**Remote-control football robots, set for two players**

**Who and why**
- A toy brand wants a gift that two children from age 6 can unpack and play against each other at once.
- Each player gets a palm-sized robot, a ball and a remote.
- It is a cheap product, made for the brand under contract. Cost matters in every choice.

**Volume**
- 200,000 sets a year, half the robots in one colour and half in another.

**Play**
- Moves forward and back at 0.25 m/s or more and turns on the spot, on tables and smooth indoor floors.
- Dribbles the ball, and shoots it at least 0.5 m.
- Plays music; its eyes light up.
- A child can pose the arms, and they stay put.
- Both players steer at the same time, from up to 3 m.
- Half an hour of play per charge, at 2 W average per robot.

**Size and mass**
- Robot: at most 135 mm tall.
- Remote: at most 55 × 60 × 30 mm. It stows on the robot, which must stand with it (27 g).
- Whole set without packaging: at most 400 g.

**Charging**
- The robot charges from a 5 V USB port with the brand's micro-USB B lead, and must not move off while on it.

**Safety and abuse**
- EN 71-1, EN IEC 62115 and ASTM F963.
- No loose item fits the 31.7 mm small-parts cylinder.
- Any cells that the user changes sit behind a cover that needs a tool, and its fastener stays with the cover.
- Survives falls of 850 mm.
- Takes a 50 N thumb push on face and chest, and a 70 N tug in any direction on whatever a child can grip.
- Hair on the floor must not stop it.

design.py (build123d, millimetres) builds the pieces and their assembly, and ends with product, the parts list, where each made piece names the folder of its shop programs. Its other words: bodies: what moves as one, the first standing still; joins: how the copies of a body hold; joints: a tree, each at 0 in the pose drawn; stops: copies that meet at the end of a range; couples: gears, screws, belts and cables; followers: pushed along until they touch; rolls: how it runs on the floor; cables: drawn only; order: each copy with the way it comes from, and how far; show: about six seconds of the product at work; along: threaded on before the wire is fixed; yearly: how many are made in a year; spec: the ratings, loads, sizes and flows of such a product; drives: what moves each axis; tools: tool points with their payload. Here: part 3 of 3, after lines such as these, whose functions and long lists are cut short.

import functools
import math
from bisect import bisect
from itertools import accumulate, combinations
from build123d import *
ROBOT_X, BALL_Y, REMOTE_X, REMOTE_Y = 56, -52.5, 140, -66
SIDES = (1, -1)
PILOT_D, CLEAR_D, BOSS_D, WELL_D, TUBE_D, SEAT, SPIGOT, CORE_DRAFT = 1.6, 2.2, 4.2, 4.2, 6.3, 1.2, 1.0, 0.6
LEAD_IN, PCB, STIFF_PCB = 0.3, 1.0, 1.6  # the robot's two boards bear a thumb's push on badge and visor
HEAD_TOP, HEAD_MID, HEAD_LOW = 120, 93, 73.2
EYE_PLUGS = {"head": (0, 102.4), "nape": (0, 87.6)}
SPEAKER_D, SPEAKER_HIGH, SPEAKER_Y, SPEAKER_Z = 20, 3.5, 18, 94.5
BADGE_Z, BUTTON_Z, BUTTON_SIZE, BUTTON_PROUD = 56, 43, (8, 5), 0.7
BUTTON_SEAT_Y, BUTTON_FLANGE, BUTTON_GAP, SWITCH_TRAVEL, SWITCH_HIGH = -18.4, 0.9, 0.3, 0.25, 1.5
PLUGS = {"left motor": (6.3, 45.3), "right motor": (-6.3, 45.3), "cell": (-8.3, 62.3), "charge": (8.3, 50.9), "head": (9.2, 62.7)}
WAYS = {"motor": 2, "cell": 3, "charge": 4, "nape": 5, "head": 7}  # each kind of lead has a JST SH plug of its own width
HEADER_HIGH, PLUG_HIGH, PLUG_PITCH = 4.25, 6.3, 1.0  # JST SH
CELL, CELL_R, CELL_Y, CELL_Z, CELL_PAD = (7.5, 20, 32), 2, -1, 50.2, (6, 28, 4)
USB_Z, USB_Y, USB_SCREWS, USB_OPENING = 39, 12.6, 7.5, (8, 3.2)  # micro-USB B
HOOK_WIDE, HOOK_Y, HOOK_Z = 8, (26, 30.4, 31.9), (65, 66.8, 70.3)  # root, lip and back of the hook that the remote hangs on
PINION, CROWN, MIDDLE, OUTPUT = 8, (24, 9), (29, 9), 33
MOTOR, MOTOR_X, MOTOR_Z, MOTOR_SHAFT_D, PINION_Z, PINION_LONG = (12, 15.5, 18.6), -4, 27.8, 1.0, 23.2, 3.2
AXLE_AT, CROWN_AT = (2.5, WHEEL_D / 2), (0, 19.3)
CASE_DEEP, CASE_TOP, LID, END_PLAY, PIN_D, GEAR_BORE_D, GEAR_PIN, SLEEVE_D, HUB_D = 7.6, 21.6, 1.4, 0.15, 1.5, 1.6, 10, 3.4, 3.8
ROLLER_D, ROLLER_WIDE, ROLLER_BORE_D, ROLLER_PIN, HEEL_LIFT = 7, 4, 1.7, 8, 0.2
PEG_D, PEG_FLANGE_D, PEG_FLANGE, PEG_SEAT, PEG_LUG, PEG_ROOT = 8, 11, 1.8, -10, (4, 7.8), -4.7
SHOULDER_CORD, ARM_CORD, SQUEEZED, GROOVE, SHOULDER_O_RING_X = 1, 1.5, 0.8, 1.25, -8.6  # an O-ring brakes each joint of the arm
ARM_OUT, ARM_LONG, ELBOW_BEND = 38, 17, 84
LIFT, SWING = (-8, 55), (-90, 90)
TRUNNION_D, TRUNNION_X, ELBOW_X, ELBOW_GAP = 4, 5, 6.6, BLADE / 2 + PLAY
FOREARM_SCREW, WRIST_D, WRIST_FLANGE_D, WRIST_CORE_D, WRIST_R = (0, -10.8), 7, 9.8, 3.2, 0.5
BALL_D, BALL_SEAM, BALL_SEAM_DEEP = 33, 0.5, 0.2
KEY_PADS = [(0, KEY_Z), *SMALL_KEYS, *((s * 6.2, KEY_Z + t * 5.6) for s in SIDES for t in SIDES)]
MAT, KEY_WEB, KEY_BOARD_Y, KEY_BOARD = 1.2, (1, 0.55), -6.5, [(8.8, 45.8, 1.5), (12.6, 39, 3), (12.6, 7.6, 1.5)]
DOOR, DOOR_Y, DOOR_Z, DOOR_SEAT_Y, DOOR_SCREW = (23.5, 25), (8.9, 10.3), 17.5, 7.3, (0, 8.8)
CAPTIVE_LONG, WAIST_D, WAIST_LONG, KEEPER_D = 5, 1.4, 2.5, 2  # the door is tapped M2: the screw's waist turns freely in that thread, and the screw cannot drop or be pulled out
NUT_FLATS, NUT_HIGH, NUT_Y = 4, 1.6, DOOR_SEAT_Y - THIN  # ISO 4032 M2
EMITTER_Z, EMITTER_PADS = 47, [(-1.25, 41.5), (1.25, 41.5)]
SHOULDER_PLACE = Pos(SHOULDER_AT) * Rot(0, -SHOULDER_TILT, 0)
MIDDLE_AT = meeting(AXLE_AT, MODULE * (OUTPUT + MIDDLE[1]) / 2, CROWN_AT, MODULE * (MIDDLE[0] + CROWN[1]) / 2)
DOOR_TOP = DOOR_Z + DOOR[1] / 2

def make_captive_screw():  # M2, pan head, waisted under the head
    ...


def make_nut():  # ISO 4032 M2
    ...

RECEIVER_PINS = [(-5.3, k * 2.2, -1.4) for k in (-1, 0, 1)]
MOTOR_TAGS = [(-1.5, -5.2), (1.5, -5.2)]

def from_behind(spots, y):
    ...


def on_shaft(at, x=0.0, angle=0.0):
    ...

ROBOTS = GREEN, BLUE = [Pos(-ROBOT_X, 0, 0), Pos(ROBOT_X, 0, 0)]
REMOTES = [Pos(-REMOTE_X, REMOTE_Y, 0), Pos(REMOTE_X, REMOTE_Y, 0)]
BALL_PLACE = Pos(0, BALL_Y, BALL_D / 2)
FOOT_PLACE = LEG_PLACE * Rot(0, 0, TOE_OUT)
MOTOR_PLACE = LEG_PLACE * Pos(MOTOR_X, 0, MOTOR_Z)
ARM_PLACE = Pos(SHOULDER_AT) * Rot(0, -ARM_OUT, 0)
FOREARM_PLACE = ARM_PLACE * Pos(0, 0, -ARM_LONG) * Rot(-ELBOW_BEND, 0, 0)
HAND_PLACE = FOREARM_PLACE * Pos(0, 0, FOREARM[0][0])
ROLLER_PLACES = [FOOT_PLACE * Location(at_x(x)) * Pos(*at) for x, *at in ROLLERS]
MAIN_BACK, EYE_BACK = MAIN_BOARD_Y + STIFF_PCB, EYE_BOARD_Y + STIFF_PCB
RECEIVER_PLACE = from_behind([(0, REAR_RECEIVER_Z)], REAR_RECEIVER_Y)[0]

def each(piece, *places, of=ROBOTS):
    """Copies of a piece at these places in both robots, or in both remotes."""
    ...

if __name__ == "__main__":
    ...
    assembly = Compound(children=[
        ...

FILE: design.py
        *each(make_captive_screw(), *from_behind([DOOR_SCREW], DOOR_SEAT_Y + SEAT), of=REMOTES),  # Door screw
        *each(make_nut(), *from_behind([DOOR_SCREW], NUT_Y - NUT_HIGH), of=REMOTES),  # Door nut
    ])


# The product

COLOURS = {"Green": "#9ccc14 plastic", "Blue": "#35ade6 plastic"}
WHITE, BLACK = "#f2f1f3 plastic", "#111114 plastic"
COLOURED = ["torso front", "torso rear", "back pack", "helmet front", "helmet rear", "left leg inner", "left leg outer", "right leg inner", "right leg outer",
            "left upper arm", "right upper arm", "forearm outer", "forearm inner", "ball top", "ball bottom"]
MADE = [(["Ear cap", "Badge", "Power button", "Left foot outer", "Left foot inner", "Right foot outer", "Right foot inner", "Left shoulder front", "Left shoulder rear",
          "Right shoulder front", "Right shoulder rear", "Left hand", "Right hand", "Remote front", "Remote rear", "Cell door"], "ABS", WHITE),
        (["Chest insert", "Wheel hub"], "ABS", BLACK), (["Visor"], "PC", "#08080b plastic"), (["Pinion"], "acetal (POM)", WHITE), (["Roller"], "acetal (POM)", BLACK),
        (["Crown gear", "Middle gear", "Output gear"], "PA6", "#eee8d5 plastic"), (["Tyre"], "TPE", "black rubber"), (["Key mat"], "silicone", "#1fbf62 plastic"),
        (["Eye mask", "Cell pad", "Cell cushion"], "foam", "black rubber"), (["Axle"], "cold-heading steel C10C", "zinc steel"), (["Cell contact"], "phosphor bronze", "nickel"),
        (["Main board", "Eye board", "Key board"], "FR4", "#1c6b35 plastic")]
MOTOR_NAME, SWITCH_NAME = "DC motor 030 with knurled 1 mm shaft, 3.7 V, 12000 rpm, 0.4 A and 1 mN m at stall", "tact switch SKQG 5.2 x 5.2 x 1.5, 12 V 50 mA"


def made(name, folder, material, finish):
    return {name: {"folder": folder.lower().replace(" ", "_"), "material": material, "finish": finish}}


def bought(what, finish, material, grams):
    return {"bought": what, "finish": finish, "material": material, "grams": grams}


pieces = {}
for colour, finish in COLOURS.items():
    for name in COLOURED:
        pieces |= made(f"{colour} {name}", name, "ABS", finish)
for names, material, finish in MADE:
    for name in names:
        pieces |= made(name, name, material, finish)
pieces["Cell contact"]["flexible"] = True
pieces |= {f"{name} screw": {"bought": "TAPPING 2x6"} for name in ("Helmet", "Pack", "Leg", "Foot", "Shoulder", "Forearm", "Remote", "Board")}
pieces |= {name: bought(f"JST SH header with plug, {WAYS[kind]} ways, 1 A", "#efe6cf plastic", "PA6", round(0.04 * WAYS[kind], 2))
           for name, kind in (("Connector", "motor"), ("Cell connector", "cell"), ("Charge connector", "charge"), ("Nape connector", "nape"), ("Head connector", "head"))}
pieces |= {
    "Torso screw": {"bought": "TAPPING 2x8"},
    "Door screw": bought("captive pan head screw M2 x 5, waisted to 1.4", "zinc steel", "steel", 0.2)
    | {"threads": [{"male": True, "d": 2, "pitch": 0.4, "from": [0, 0, -WAIST_LONG], "to": [0, 0, -CAPTIVE_LONG]}]},
    "Door nut": {"bought": "ISO4032 M2"},
    "Socket screw": {"bought": "TAPPING 2x5"},
    "Shoulder O-ring": {"bought": f"ORING {PEG_D}x{SHOULDER_CORD}"},
    "Lift O-ring": {"bought": f"ORING {TRUNNION_D}x{ARM_CORD}"},
    "Elbow O-ring": {"bought": f"ORING {TRUNNION_D}x{ARM_CORD}"},
    "Wrist O-ring": {"bought": f"ORING {WRIST_D}x{ARM_CORD}"},
    "Gear pin": {"bought": f"ISO2338 {PIN_D}x{GEAR_PIN}"},
    "Roller pin": {"bought": f"ISO2338 {PIN_D}x{ROLLER_PIN}"},
    "Motor": bought(MOTOR_NAME, "zinc steel", "steel", 7.5),
    "Motor rotor": bought(MOTOR_NAME, "steel", "steel", 3.5),
    "Switch": bought(SWITCH_NAME, "steel", "steel", 0.06),
    "Switch stem": bought(SWITCH_NAME, "brass", "brass", 0.02),
    "Lithium cell": bought("lithium-polymer pouch cell 752030, 3.7 V 380 mAh, 32 long with its protection circuit and 10k thermistor, three leads", "aluminium", "aluminium", 9.5),
    "Rear receiver": bought("infrared receiver TSOP38238, 38 kHz, 2.5 to 5.5 V 0.5 mA", BLACK, "acrylic", 0.2),
    "Carbon pill": bought("keypad contact pill 3 x 0.5, conductive carbon silicone, 100 ohm at most", "black rubber", "silicone", 0.005),
    "Speaker": bought("speaker 20 mm, 32 ohm 0.5 W", "blackened steel", "steel", 2.4),
    "Charging socket": bought("micro-USB B panel socket, 5 V 1 A", "steel", "steel", 0.8),
    "Button cell": bought("LR44 alkaline button cell, 1.5 V", "steel", "steel", 1.9),
    "Emitter": bought("infrared LED 3 mm, 940 nm, 1.35 V 100 mA", "clear", "acrylic", 0.1),
}
bodies = {"set": []}
joins, joints, stops, couples, followers, drives, wheels, cables, order = ([] for _ in range(9))
BACK, FRONT, UP = (0, 1, 0), (0, -1, 0), (0, 0, 1)
RATIOS = OUTPUT / MIDDLE[1], MIDDLE[0] / CROWN[1], CROWN[0] / PINION
ELBOW, BUTTON_STROKE = (-ELBOW_BEND, 90 - ELBOW_BEND), BUTTON_GAP + SWITCH_TRAVEL


def copies(name, count, index):
    """The names of the index-th lot of so many copies."""
    return [f"{name}-{index * count + k + 1}" for k in range(count)]


def put(what, way=None, travel=30):
    step = {"put": [what] if isinstance(what, str) else what}
    return step | {"from": list(way), "travel": travel} if way else step


def stretch_on(o_ring):
    """An O-ring is pulled open over the flange of its peg."""
    return put(o_ring) | {"in_place": "opened"}


def group(name, steps, way=None, travel=60):
    return [{"group": name, "steps": steps}, put("@" + name, way, travel)]


def point(robot, side, place, local=(0, 0, 0)):
    """Where a point of a left-hand piece lies, on that side of that robot."""
    p = (place * Pos(local)).position
    return [robot.position.X + side * p.X, p.Y, p.Z]


def heading(side, place, local):
    v = (place * Pos(local)).position - place.position
    return [side * v.X, v.Y, v.Z]


def hinge(name, on, members, robot, side, place, axis, **more):
    """A body on a hinge; both sides turn alike for the same angle."""
    bodies[name] = members
    joints.append({"name": name, "type": "hinge", "on": on, "moves": name, "at": point(robot, side, place), "axis": [side * v for v in heading(side, place, axis)], **more})


def leg(colour, r, side):
    """Lists the drive of one leg, and gives the steps that build the leg and its foot."""
    robot, hand, n = ROBOTS[r], "left" if side > 0 else "right", 2 * r + (side < 0)
    tag = f"{colour.lower()} {hand}"
    inner, outer = (f"{colour} {hand} leg {half}-1" for half in ("inner", "outer"))
    foot_inner, foot_outer = (f"{hand.title()} foot {half}-{r + 1}" for half in ("inner", "outer"))
    motor, rotor, pinion, crown, middle, output, axle, hub, tyre = (
        f"{name}-{n + 1}" for name in ("Motor", "Motor rotor", "Pinion", "Crown gear", "Middle gear", "Output gear", "Axle", "Wheel hub", "Tyre"))
    rollers = copies("Roller", 2, n)
    hinge(f"{tag} wheel", "set", [axle, output, hub, tyre], robot, side, on_shaft(AXLE_AT), UP)
    hinge(f"{tag} middle gear", "set", [middle], robot, side, on_shaft(MIDDLE_AT), UP)
    hinge(f"{tag} crown gear", "set", [crown], robot, side, on_shaft(CROWN_AT), UP)
    hinge(f"{tag} motor", "set", [rotor, pinion], robot, side, MOTOR_PLACE, UP)
    for end, roller, place in zip(("toe", "heel"), rollers, ROLLER_PLACES):
        hinge(f"{tag} {end} roller", "set", [roller], robot, side, place, UP)
    train = [("wheel", output), ("middle gear", middle), ("crown gear", crown), ("motor", pinion)]
    for (drive, driver), (follows, follower), ratio in zip(train, train[1:], RATIOS):
        couples.append({"follows": f"{tag} {follows}", "drive": f"{tag} {drive}", "ratio": -ratio, "between": [follower, driver]})
    drives.append({"joint": f"{tag} wheel", "by": [motor, rotor], "rated": 0.006, "peak": 0.02, "speed": 12000 * 6 / math.prod(RATIOS)})
    wheels.extend([[f"{tag} wheel", tyre], [f"{tag} toe roller", rollers[0]]])
    joins.extend([[pinion, rotor, "press"], [output, axle, "press"], [hub, axle, "press"], [tyre, hub, "press"]])  # the tyre is stretched on
    out, inward = (side, 0, 0), (-side, 0, 0)
    foot_out, foot_in = heading(side, FOOT_PLACE, (1, 0, 0)), heading(side, FOOT_PLACE, (-1, 0, 0))
    return [put(inner), put(copies("Gear pin", 2, n), out),
            *group(f"{tag} axle", [put(axle), put(output, inward)], out), put(middle, out),
            *group(f"{tag} motor unit", [put([motor, rotor]), put(pinion, (0, 0, -1))], out), put(crown, out),
            put(outer, out), put(copies("Leg screw", 2, n), out),
            *group(f"{tag} wheel unit", [put(hub), put(tyre, out)], out),
            *group(f"{tag} foot half", [put(foot_outer), put(copies("Roller pin", 2, n), foot_in), put(rollers, foot_in)], foot_out),
            put(foot_inner, foot_in), put(copies("Foot screw", 2, n), foot_in)]


def arm(colour, r, side):
    """Lists the four hand-set joints of one arm, and gives the steps that build it."""
    robot, hand, n = ROBOTS[r], "left" if side > 0 else "right", 2 * r + (side < 0)
    tag = f"{colour.lower()} {hand}"
    front, rear, claw = (f"{hand.title()} {name}-{r + 1}" for name in ("shoulder front", "shoulder rear", "hand"))
    outer, inner = (f"{colour} forearm {half}-{1 + (side < 0)}" for half in ("outer", "inner"))
    upper, torso, shoulder_screw, forearm_screw = f"{colour} {hand} upper arm-1", f"{colour} torso rear-1", f"Shoulder screw-{n + 1}", f"Forearm screw-{n + 1}"
    shoulder_ring, lift_ring, elbow_ring, wrist_ring = (f"{name} O-ring-{n + 1}" for name in ("Shoulder", "Lift", "Elbow", "Wrist"))
    hinge(f"{tag} swing", "set", [front, rear, shoulder_screw, shoulder_ring, lift_ring], robot, side, SHOULDER_PLACE, (-1, 0, 0), range=SWING, holds_by=[shoulder_ring, torso],
          after={f"{tag} elbow": ELBOW[0]})  # with the elbow bent, the hand meets the helmet near the top of the swing
    hinge(f"{tag} lift", f"{tag} swing", [upper, elbow_ring], robot, side, ARM_PLACE, FRONT, range=LIFT, holds_by=[lift_ring, upper])
    hinge(f"{tag} elbow", f"{tag} lift", [outer, inner, forearm_screw], robot, side, FOREARM_PLACE, (-1, 0, 0), range=ELBOW, holds_by=[elbow_ring, inner])
    hinge(f"{tag} wrist", f"{tag} elbow", [claw, wrist_ring], robot, side, HAND_PLACE, UP, holds_by=[wrist_ring, inner])
    for joint, ends, between in (("swing", SWING, [front, torso]), ("lift", LIFT, [upper, front]), ("elbow", ELBOW, [outer, upper])):
        stops.extend({"joint": f"{tag} {joint}", "at": end, "between": between} for end in ends)
    inward = heading(side, FOREARM_PLACE, (-1, 0, 0))
    return [put(outer), *group(f"{tag} hand", [put(claw), stretch_on(wrist_ring)], inward), put(upper, inward), put(elbow_ring, inward), put(inner, inward),
            put(forearm_screw, inward), put(front, FRONT), put(lift_ring, BACK), put(rear, BACK), put(shoulder_screw, BACK), stretch_on(shoulder_ring)]


def robot(colour, r):
    """Lists what holds one robot together, and gives the steps that build it."""
    tag, one = colour.lower(), lambda name: f"{name}-{r + 1}"
    front, rear, pack, face, nape = (f"{colour} {name}-1" for name in COLOURED[:5])
    switches, stems, inserts, board_screws = copies("Switch", 2, r), copies("Switch stem", 2, r), copies("Chest insert", 2, r), copies("Board screw", 6, r)
    (head_plug, eye_plug), cushions = copies("Head connector", 2, r), copies("Cell cushion", 3, r)
    plugs, eye_plugs = [*copies("Connector", 2, r), one("Cell connector"), one("Charge connector"), head_plug], [eye_plug, one("Nape connector")]
    for name, z, switch, stem in zip(("Badge", "Power button"), (BADGE_Z, BUTTON_Z), switches, stems):
        cap, key, at = f"{tag} {name.lower()}", f"{tag} {name.lower()} switch", point(ROBOTS[r], 1, Pos(0, BUTTON_SEAT_Y, z))
        bodies[cap], bodies[key] = [one(name)], [stem]
        joints.append({"name": cap, "type": "slide", "on": "set", "moves": cap, "at": at, "axis": BACK, "range": [0, BUTTON_STROKE], "holds_by": "hand"})
        joints.append({"name": key, "type": "slide", "on": "set", "moves": key, "at": at, "axis": BACK, "range": [0, SWITCH_TRAVEL], "holds_by": [switch, stem]})
        followers.append({"joint": key, "between": [stem, one(name)], "toward": -1})
        stops.extend([{"joint": cap, "at": 0, "between": [one(name), front]}, {"joint": cap, "at": BUTTON_STROKE, "between": [one(name), stem]},
                      {"joint": key, "at": SWITCH_TRAVEL, "between": [stem, switch]}])
    joins.extend([*([part, one("Main board"), "solder"] for part in (*switches, *plugs)), *([plug, one("Eye board"), "solder"] for plug in eye_plugs),
                  *([insert, front, "glue"] for insert in inserts), [one("Speaker"), nape, "glue"], [one("Rear receiver"), nape, "glue"],
                  [one("Visor"), face, "glue"], [one("Eye mask"), one("Eye board"), "glue"],
                  [one("Cell pad"), one("Lithium cell"), "glue"], *([cushion, one("Lithium cell"), "glue"] for cushion in cushions)])
    cell = group(f"{tag} cell", [put(one("Lithium cell")), *map(put, cushions, (BACK, (1, 0, 0), (-1, 0, 0))), put(one("Cell pad"), FRONT)], FRONT)
    return [put(front), put([*inserts, one("Badge"), one("Power button")], BACK),
            *group(f"{tag} main board unit", [put(one("Main board")), put([switches[0], stems[0]], FRONT), put([switches[1], stems[1]], FRONT), put(plugs, BACK)], BACK),
            put(board_screws[2:], BACK),
            *(step for side, hand in zip(SIDES, ("left", "right")) for step in group(f"{tag} {hand} leg", leg(colour, r, side), BACK, 80)),
            *(step for side, hand in zip(SIDES, ("left", "right")) for step in group(f"{tag} {hand} arm", arm(colour, r, side), BACK, 80)),
            *group(f"{tag} back", [put(rear), put(one("Charging socket"), FRONT), put(copies("Socket screw", 2, r), FRONT), *cell], BACK), put(copies("Torso screw", 3, r), BACK),
            *group(f"{tag} face", [put(face), put(one("Visor"), BACK),
                                   *group(f"{tag} eyes", [put(one("Eye board")), put(eye_plugs, BACK), put(one("Eye mask"), FRONT)], BACK), put(board_screws[:2], BACK)], FRONT),
            put(copies("Ear cap", 2, r), BACK), *group(f"{tag} nape", [put(nape), put([one("Speaker"), one("Rear receiver")], FRONT)], BACK), put(copies("Helmet screw", 4, r), BACK),
            put(pack, BACK), put(copies("Pack screw", 2, r), BACK)]


def remote(r):
    """Gives the steps that build one remote."""
    one, contacts, pills = lambda name: f"{name}-{r + 1}", copies("Cell contact", 2, r), copies("Carbon pill", len(KEY_PADS), r)
    joins.extend([*([contact, one("Key board"), "solder"] for contact in contacts), *([one("Key mat"), pill, "overmould"] for pill in pills), [one("Door nut"), one("Remote rear"), "press"]])
    hooked = {"turn": {"at": point(REMOTES[r], 1, Pos(0, REMOTE_Y + DOOR_Y[1], DOOR_TOP)), "axis": [1, 0, 0], "angle": 25}, "path": [[0, 1, -1.2], [0, 30, 0]]}
    return [put(one("Remote front")), *group(f"key mat unit {r + 1}", [put(one("Key mat")), put(pills, BACK)], BACK),
            *group(f"key board unit {r + 1}", [put(one("Key board")), put(contacts, BACK)], BACK), put(one("Emitter"), BACK),
            *group(f"remote back {r + 1}", [put(one("Remote rear")), put(one("Door nut"), FRONT)], BACK), put(copies("Remote screw", 4, r), BACK),
            *(put(cell, BACK) for cell in copies("Button cell", 3, r)), put(one("Cell door")) | hooked, put(one("Door screw"), BACK)]


def members(steps):
    """The copies that these steps put in."""
    return [name for step in steps for name in (members(step["steps"]) if "group" in step else step["put"]) if name[0] != "@"]


for r, colour in enumerate(COLOURS):
    order += group(f"{colour.lower()} robot", robot(colour, r), UP if r else None, 130)
for r, colour in enumerate(COLOURS):
    tag, ball, steps = colour.lower(), [f"{colour} ball {half}-1" for half in ("bottom", "top")], remote(r)
    joins.append([*ball, "weld"])
    order += group(f"{tag} ball unit", [put(ball[0]), put(ball[1], UP)], FRONT) + group(f"remote {r + 1}", steps, UP)
    bodies[f"{tag} ball"], bodies[f"{tag} remote"] = ball, members(steps)
    joints.append({"name": f"{tag} ball", "type": "turn-slide", "on": "set", "moves": f"{tag} ball", "at": point(ROBOTS[r], 1, BALL_PLACE), "axis": FRONT, "about": [1, 0, 0],
                   "range": [0, 200], "loose": True})
    joints.append({"name": f"{tag} remote", "type": "slide", "on": "set", "moves": f"{tag} remote", "at": list(REMOTES[r].position), "axis": BACK, "range": [0, 200], "loose": True})

# Rails. Robot: VBAT, 3.7 V and 1 A at most, from the lithium cell at J3 through a 1.1 A resettable fuse; VBUS, 5 V and 0.25 A, from the charging socket at J4 to the charger,
# which watches the cell's thermistor by J3's third lead. Each motor (0.4 A at stall) has one bridge of the motor driver (1.5 A), a shunt by which the controller finds a stall, and its pair of leads at J1 or J2.
# The seven head leads at J5 carry VBAT, the eye lamps, the receivers' supply and signal, and the voice chip's data; five nape leads go on from the eye board to speaker and rear receiver.
# The two chest buttons are the controller's inputs; the power button stops the motors and puts it to sleep, and they stay off while VBUS is there.
# Remote: 4.5 V from three LR44 through the two contacts and a MOSFET that blocks reversed cells; the seven keys are inputs of its encoder, and the emitter (100 mA pulses) has a MOSFET and its pair of leads.
LEAD_D, PLUG_Y, EYE_PLUG_Y = 0.6, MAIN_BACK + PLUG_HIGH, EYE_BACK + PLUG_HIGH
FOLD_R = 2.3  # each lead is plugged in with its shell well open; the spare length is folded beside the cell and in the helmet
MOTOR_LOOP = [(-4.5, 54), (-3.5, 59.5), (2, 63), (8, 60), (8, 55), (3, 52.5)]

def lead(whole, colour, leaves, points, arrives):
    """A wire through points of one robot or remote, with the ways in which it leaves the first and arrives at the last."""
    points = [Vector(p) + whole.position for p in points]
    ways = [Vector(leaves), *((b - a).normalized() + (c - b).normalized() for a, b, c in zip(points, points[1:], points[2:])), Vector(arrives)]
    cables.append({"d": LEAD_D, "finish": f"{colour} rubber", "through": [["set", [round(v, 2) for v in p], [round(v, 2) for v in w.normalized()]] for p, w in zip(points, ways)]})


def pin(plug, k, y=PLUG_Y):
    return plug[0] + k * PLUG_PITCH, y, plug[1]


def folds(x, y, way, *turns):
    """A lead that runs up and down in a lane at x, from y on and this way along y; it turns round at these heights, first at the top."""
    steps = [math.radians(a) for a in range(0, 181, 45)]
    return [(x, y + way * FOLD_R * (2 * n + 1 - math.cos(a)), z - (-1) ** n * FOLD_R * (1 - math.sin(a))) for n, z in enumerate(turns) for a in steps]


for whole in ROBOTS:
    for colour, k in (("red", 0.5), ("black", -0.5)):
        for side, hand in zip(SIDES, ("left", "right")):
            tag, plug = point(Pos(), 1, MOTOR_PLACE, (*MOTOR_TAGS[k < 0], MOTOR[2] + 0.5)), PLUGS[f"{hand} motor"]
            way = [tag, (12.6, -4.5 - 1.4 * k, 50.3), *((11.5 + 1.4 * k, y, z) for y, z in MOTOR_LOOP), (10 + k, -1, 50.7 - k), (7.5 + k, -3.1, 50.4 - k), (6 + k, -4.5, 47.5)]
            lead(whole, colour, (-side, -k / 2, 0.9), [*((side * x, y, z) for x, y, z in way), pin(plug, side * k)], FRONT)
        x = PLUGS["charge"][0] + k
        lead(whole, colour, UP, [(USB_SCREWS + k, USB_Y - 0.5, USB_Z + 2.5), *folds(x, 11.5, -1, 66, 52.5, 65), (x, -2.6, 54.5), (x, -4.5, 51.7), pin(PLUGS["charge"], k)], FRONT)
    for k, colour in enumerate(("black", "white", "red"), -1):
        x = PLUGS["cell"][0] + k
        lead(whole, colour, UP, [(-1.5, k - 6, CELL_Z + CELL[2] / 2), (-4, k - 6, 68.4), (0.7 * k - 7.2, 0.7 * k - 4, 67.9), (x, 0, 67.4), (x, 7.5, 66.5), (x, 11, 62),
                                 *folds(x, 11 + 2 * FOLD_R, -1, 62, 52.5, 63.5, 54)[5:], (x, -3.4, 59.5), (x, -5, 61.7), pin(PLUGS["cell"], k)], FRONT)
    for k, colour in enumerate(("violet", "yellow", "green", "blue", "orange", "red", "black"), -3):
        lead(whole, colour, BACK, [pin(PLUGS["head"], k), (PLUGS["head"][0] + k, -5, 64.5), (5.5 + 0.9 * k, -3.2, 68.4), (1.6 + 0.7 * k, -2, 72.5), (1.6 + 0.7 * k, -1, 78),
                                   (5 + 0.7 * k, 8, 82.5), (7 + 0.7 * k, 12, 89), *folds(7 + 0.7 * k, 12, -1, 104, 88), (5 + 0.8 * k, 2.5, 99.5), (1.5 + k, -0.8, 102.2),
                                   pin(EYE_PLUGS["head"], k, EYE_PLUG_Y)], FRONT)
    for k, colour in enumerate(("yellow", "black", "orange", "brown", "grey"), -2):
        x, start = 0.8 * k - 4, pin(EYE_PLUGS["nape"], k, EYE_PLUG_Y)
        if k > 0:  # the speaker's pair
            end = [(x + 1, 9.5, 87.5), (3 * k - 4.5, 12.5, 88.3), (3 * k - 4.5, SPEAKER_Y - 2.1, SPEAKER_Z - 7.5)]
        else:
            px, py, pz = point(Pos(), 1, RECEIVER_PLACE, RECEIVER_PINS[k + 2])
            end = [(x, 8.4, pz - 4), (px, py - 2.7, pz - 0.2), (px, py - 0.2, pz)]
        lead(whole, colour, BACK, [start, (0.9 * k - 1.5, -1.4, 90), *folds(x, -1, 1, 104, 82), *end], BACK)
for whole in REMOTES:
    for colour, (x, z) in zip(("black", "red"), EMITTER_PADS):
        lead(whole, colour, (0, 0, -1), [(x, 0, EMITTER_Z - 3), (x, -2.5, z), (x, KEY_BOARD_Y + PCB, z)], FRONT)


def arms(hand, **angles):
    return {f"{colour.lower()} {hand} {joint}": angle for colour in COLOURS for joint, angle in angles.items()}


def play(roll, ball):
    moves = {"roll": roll}
    for tag in map(str.lower, COLOURS):
        moves |= {f"{tag} ball.slide": ball - roll, f"{tag} ball.turn": round(math.degrees(2 * ball / BALL_D)), f"{tag} remote": roll}
    return moves


product = {
    "name": "Remote-control football robots twin set",
    "yearly": 200000,
    "pieces": pieces,
    "bodies": bodies,
    "joins": joins,
    "joints": joints,
    "stops": stops,
    "couples": couples,
    "followers": followers,
    "drives": drives,
    "tools": [{"on": f"{colour} back pack-1", "at": point(whole, 1, Pos(0, HOOK_Y[2] + 6.5, HOOK_Z[1] - 20)), "payload_kg": 0.027} for colour, whole in zip(COLOURS, ROBOTS)],  # the stowed remote
    "rolls": {"along": FRONT, "wheels": wheels},
    "cables": cables,  # soldered to their parts before these go in, and plugged in before each shell is closed
    "order": order,
    "show": [
        {"move": {"green power button": BUTTON_STROKE, "blue power button": BUTTON_STROKE}, "seconds": 0.2},
        {"move": {"green power button": 0, "blue power button": 0}, "light": True, "seconds": 0.3},
        {"move": {**play(70, 70), **arms("left", swing=25), **arms("right", swing=-45)}, "seconds": 1.2},
        {"move": {**play(20, 70), **arms("left", swing=-45), **arms("right", swing=25)}, "seconds": 0.8},
        {"move": play(70, 70), "seconds": 0.4, "steady": True},
        {"move": {**play(130, 130), **arms("left", swing=25), **arms("right", swing=-45)}, "seconds": 0.3, "steady": True},
        {"move": play(160, 250), "seconds": 0.6, "steady": True},
        {"move": {**play(160, 320), **arms("left", swing=88, lift=20, elbow=-40, wrist=90), **arms("right", swing=-60)}, "seconds": 1.2},
        {"move": {**arms("left", swing=0, lift=0, elbow=0, wrist=0), **arms("right", swing=0)}, "seconds": 1.2},
    ],
    "spec": {"grams": 336, "size": [None, None, HEAD_TOP], "volts": 3.7, "watts": 2, "run_hours": 0.5},
}
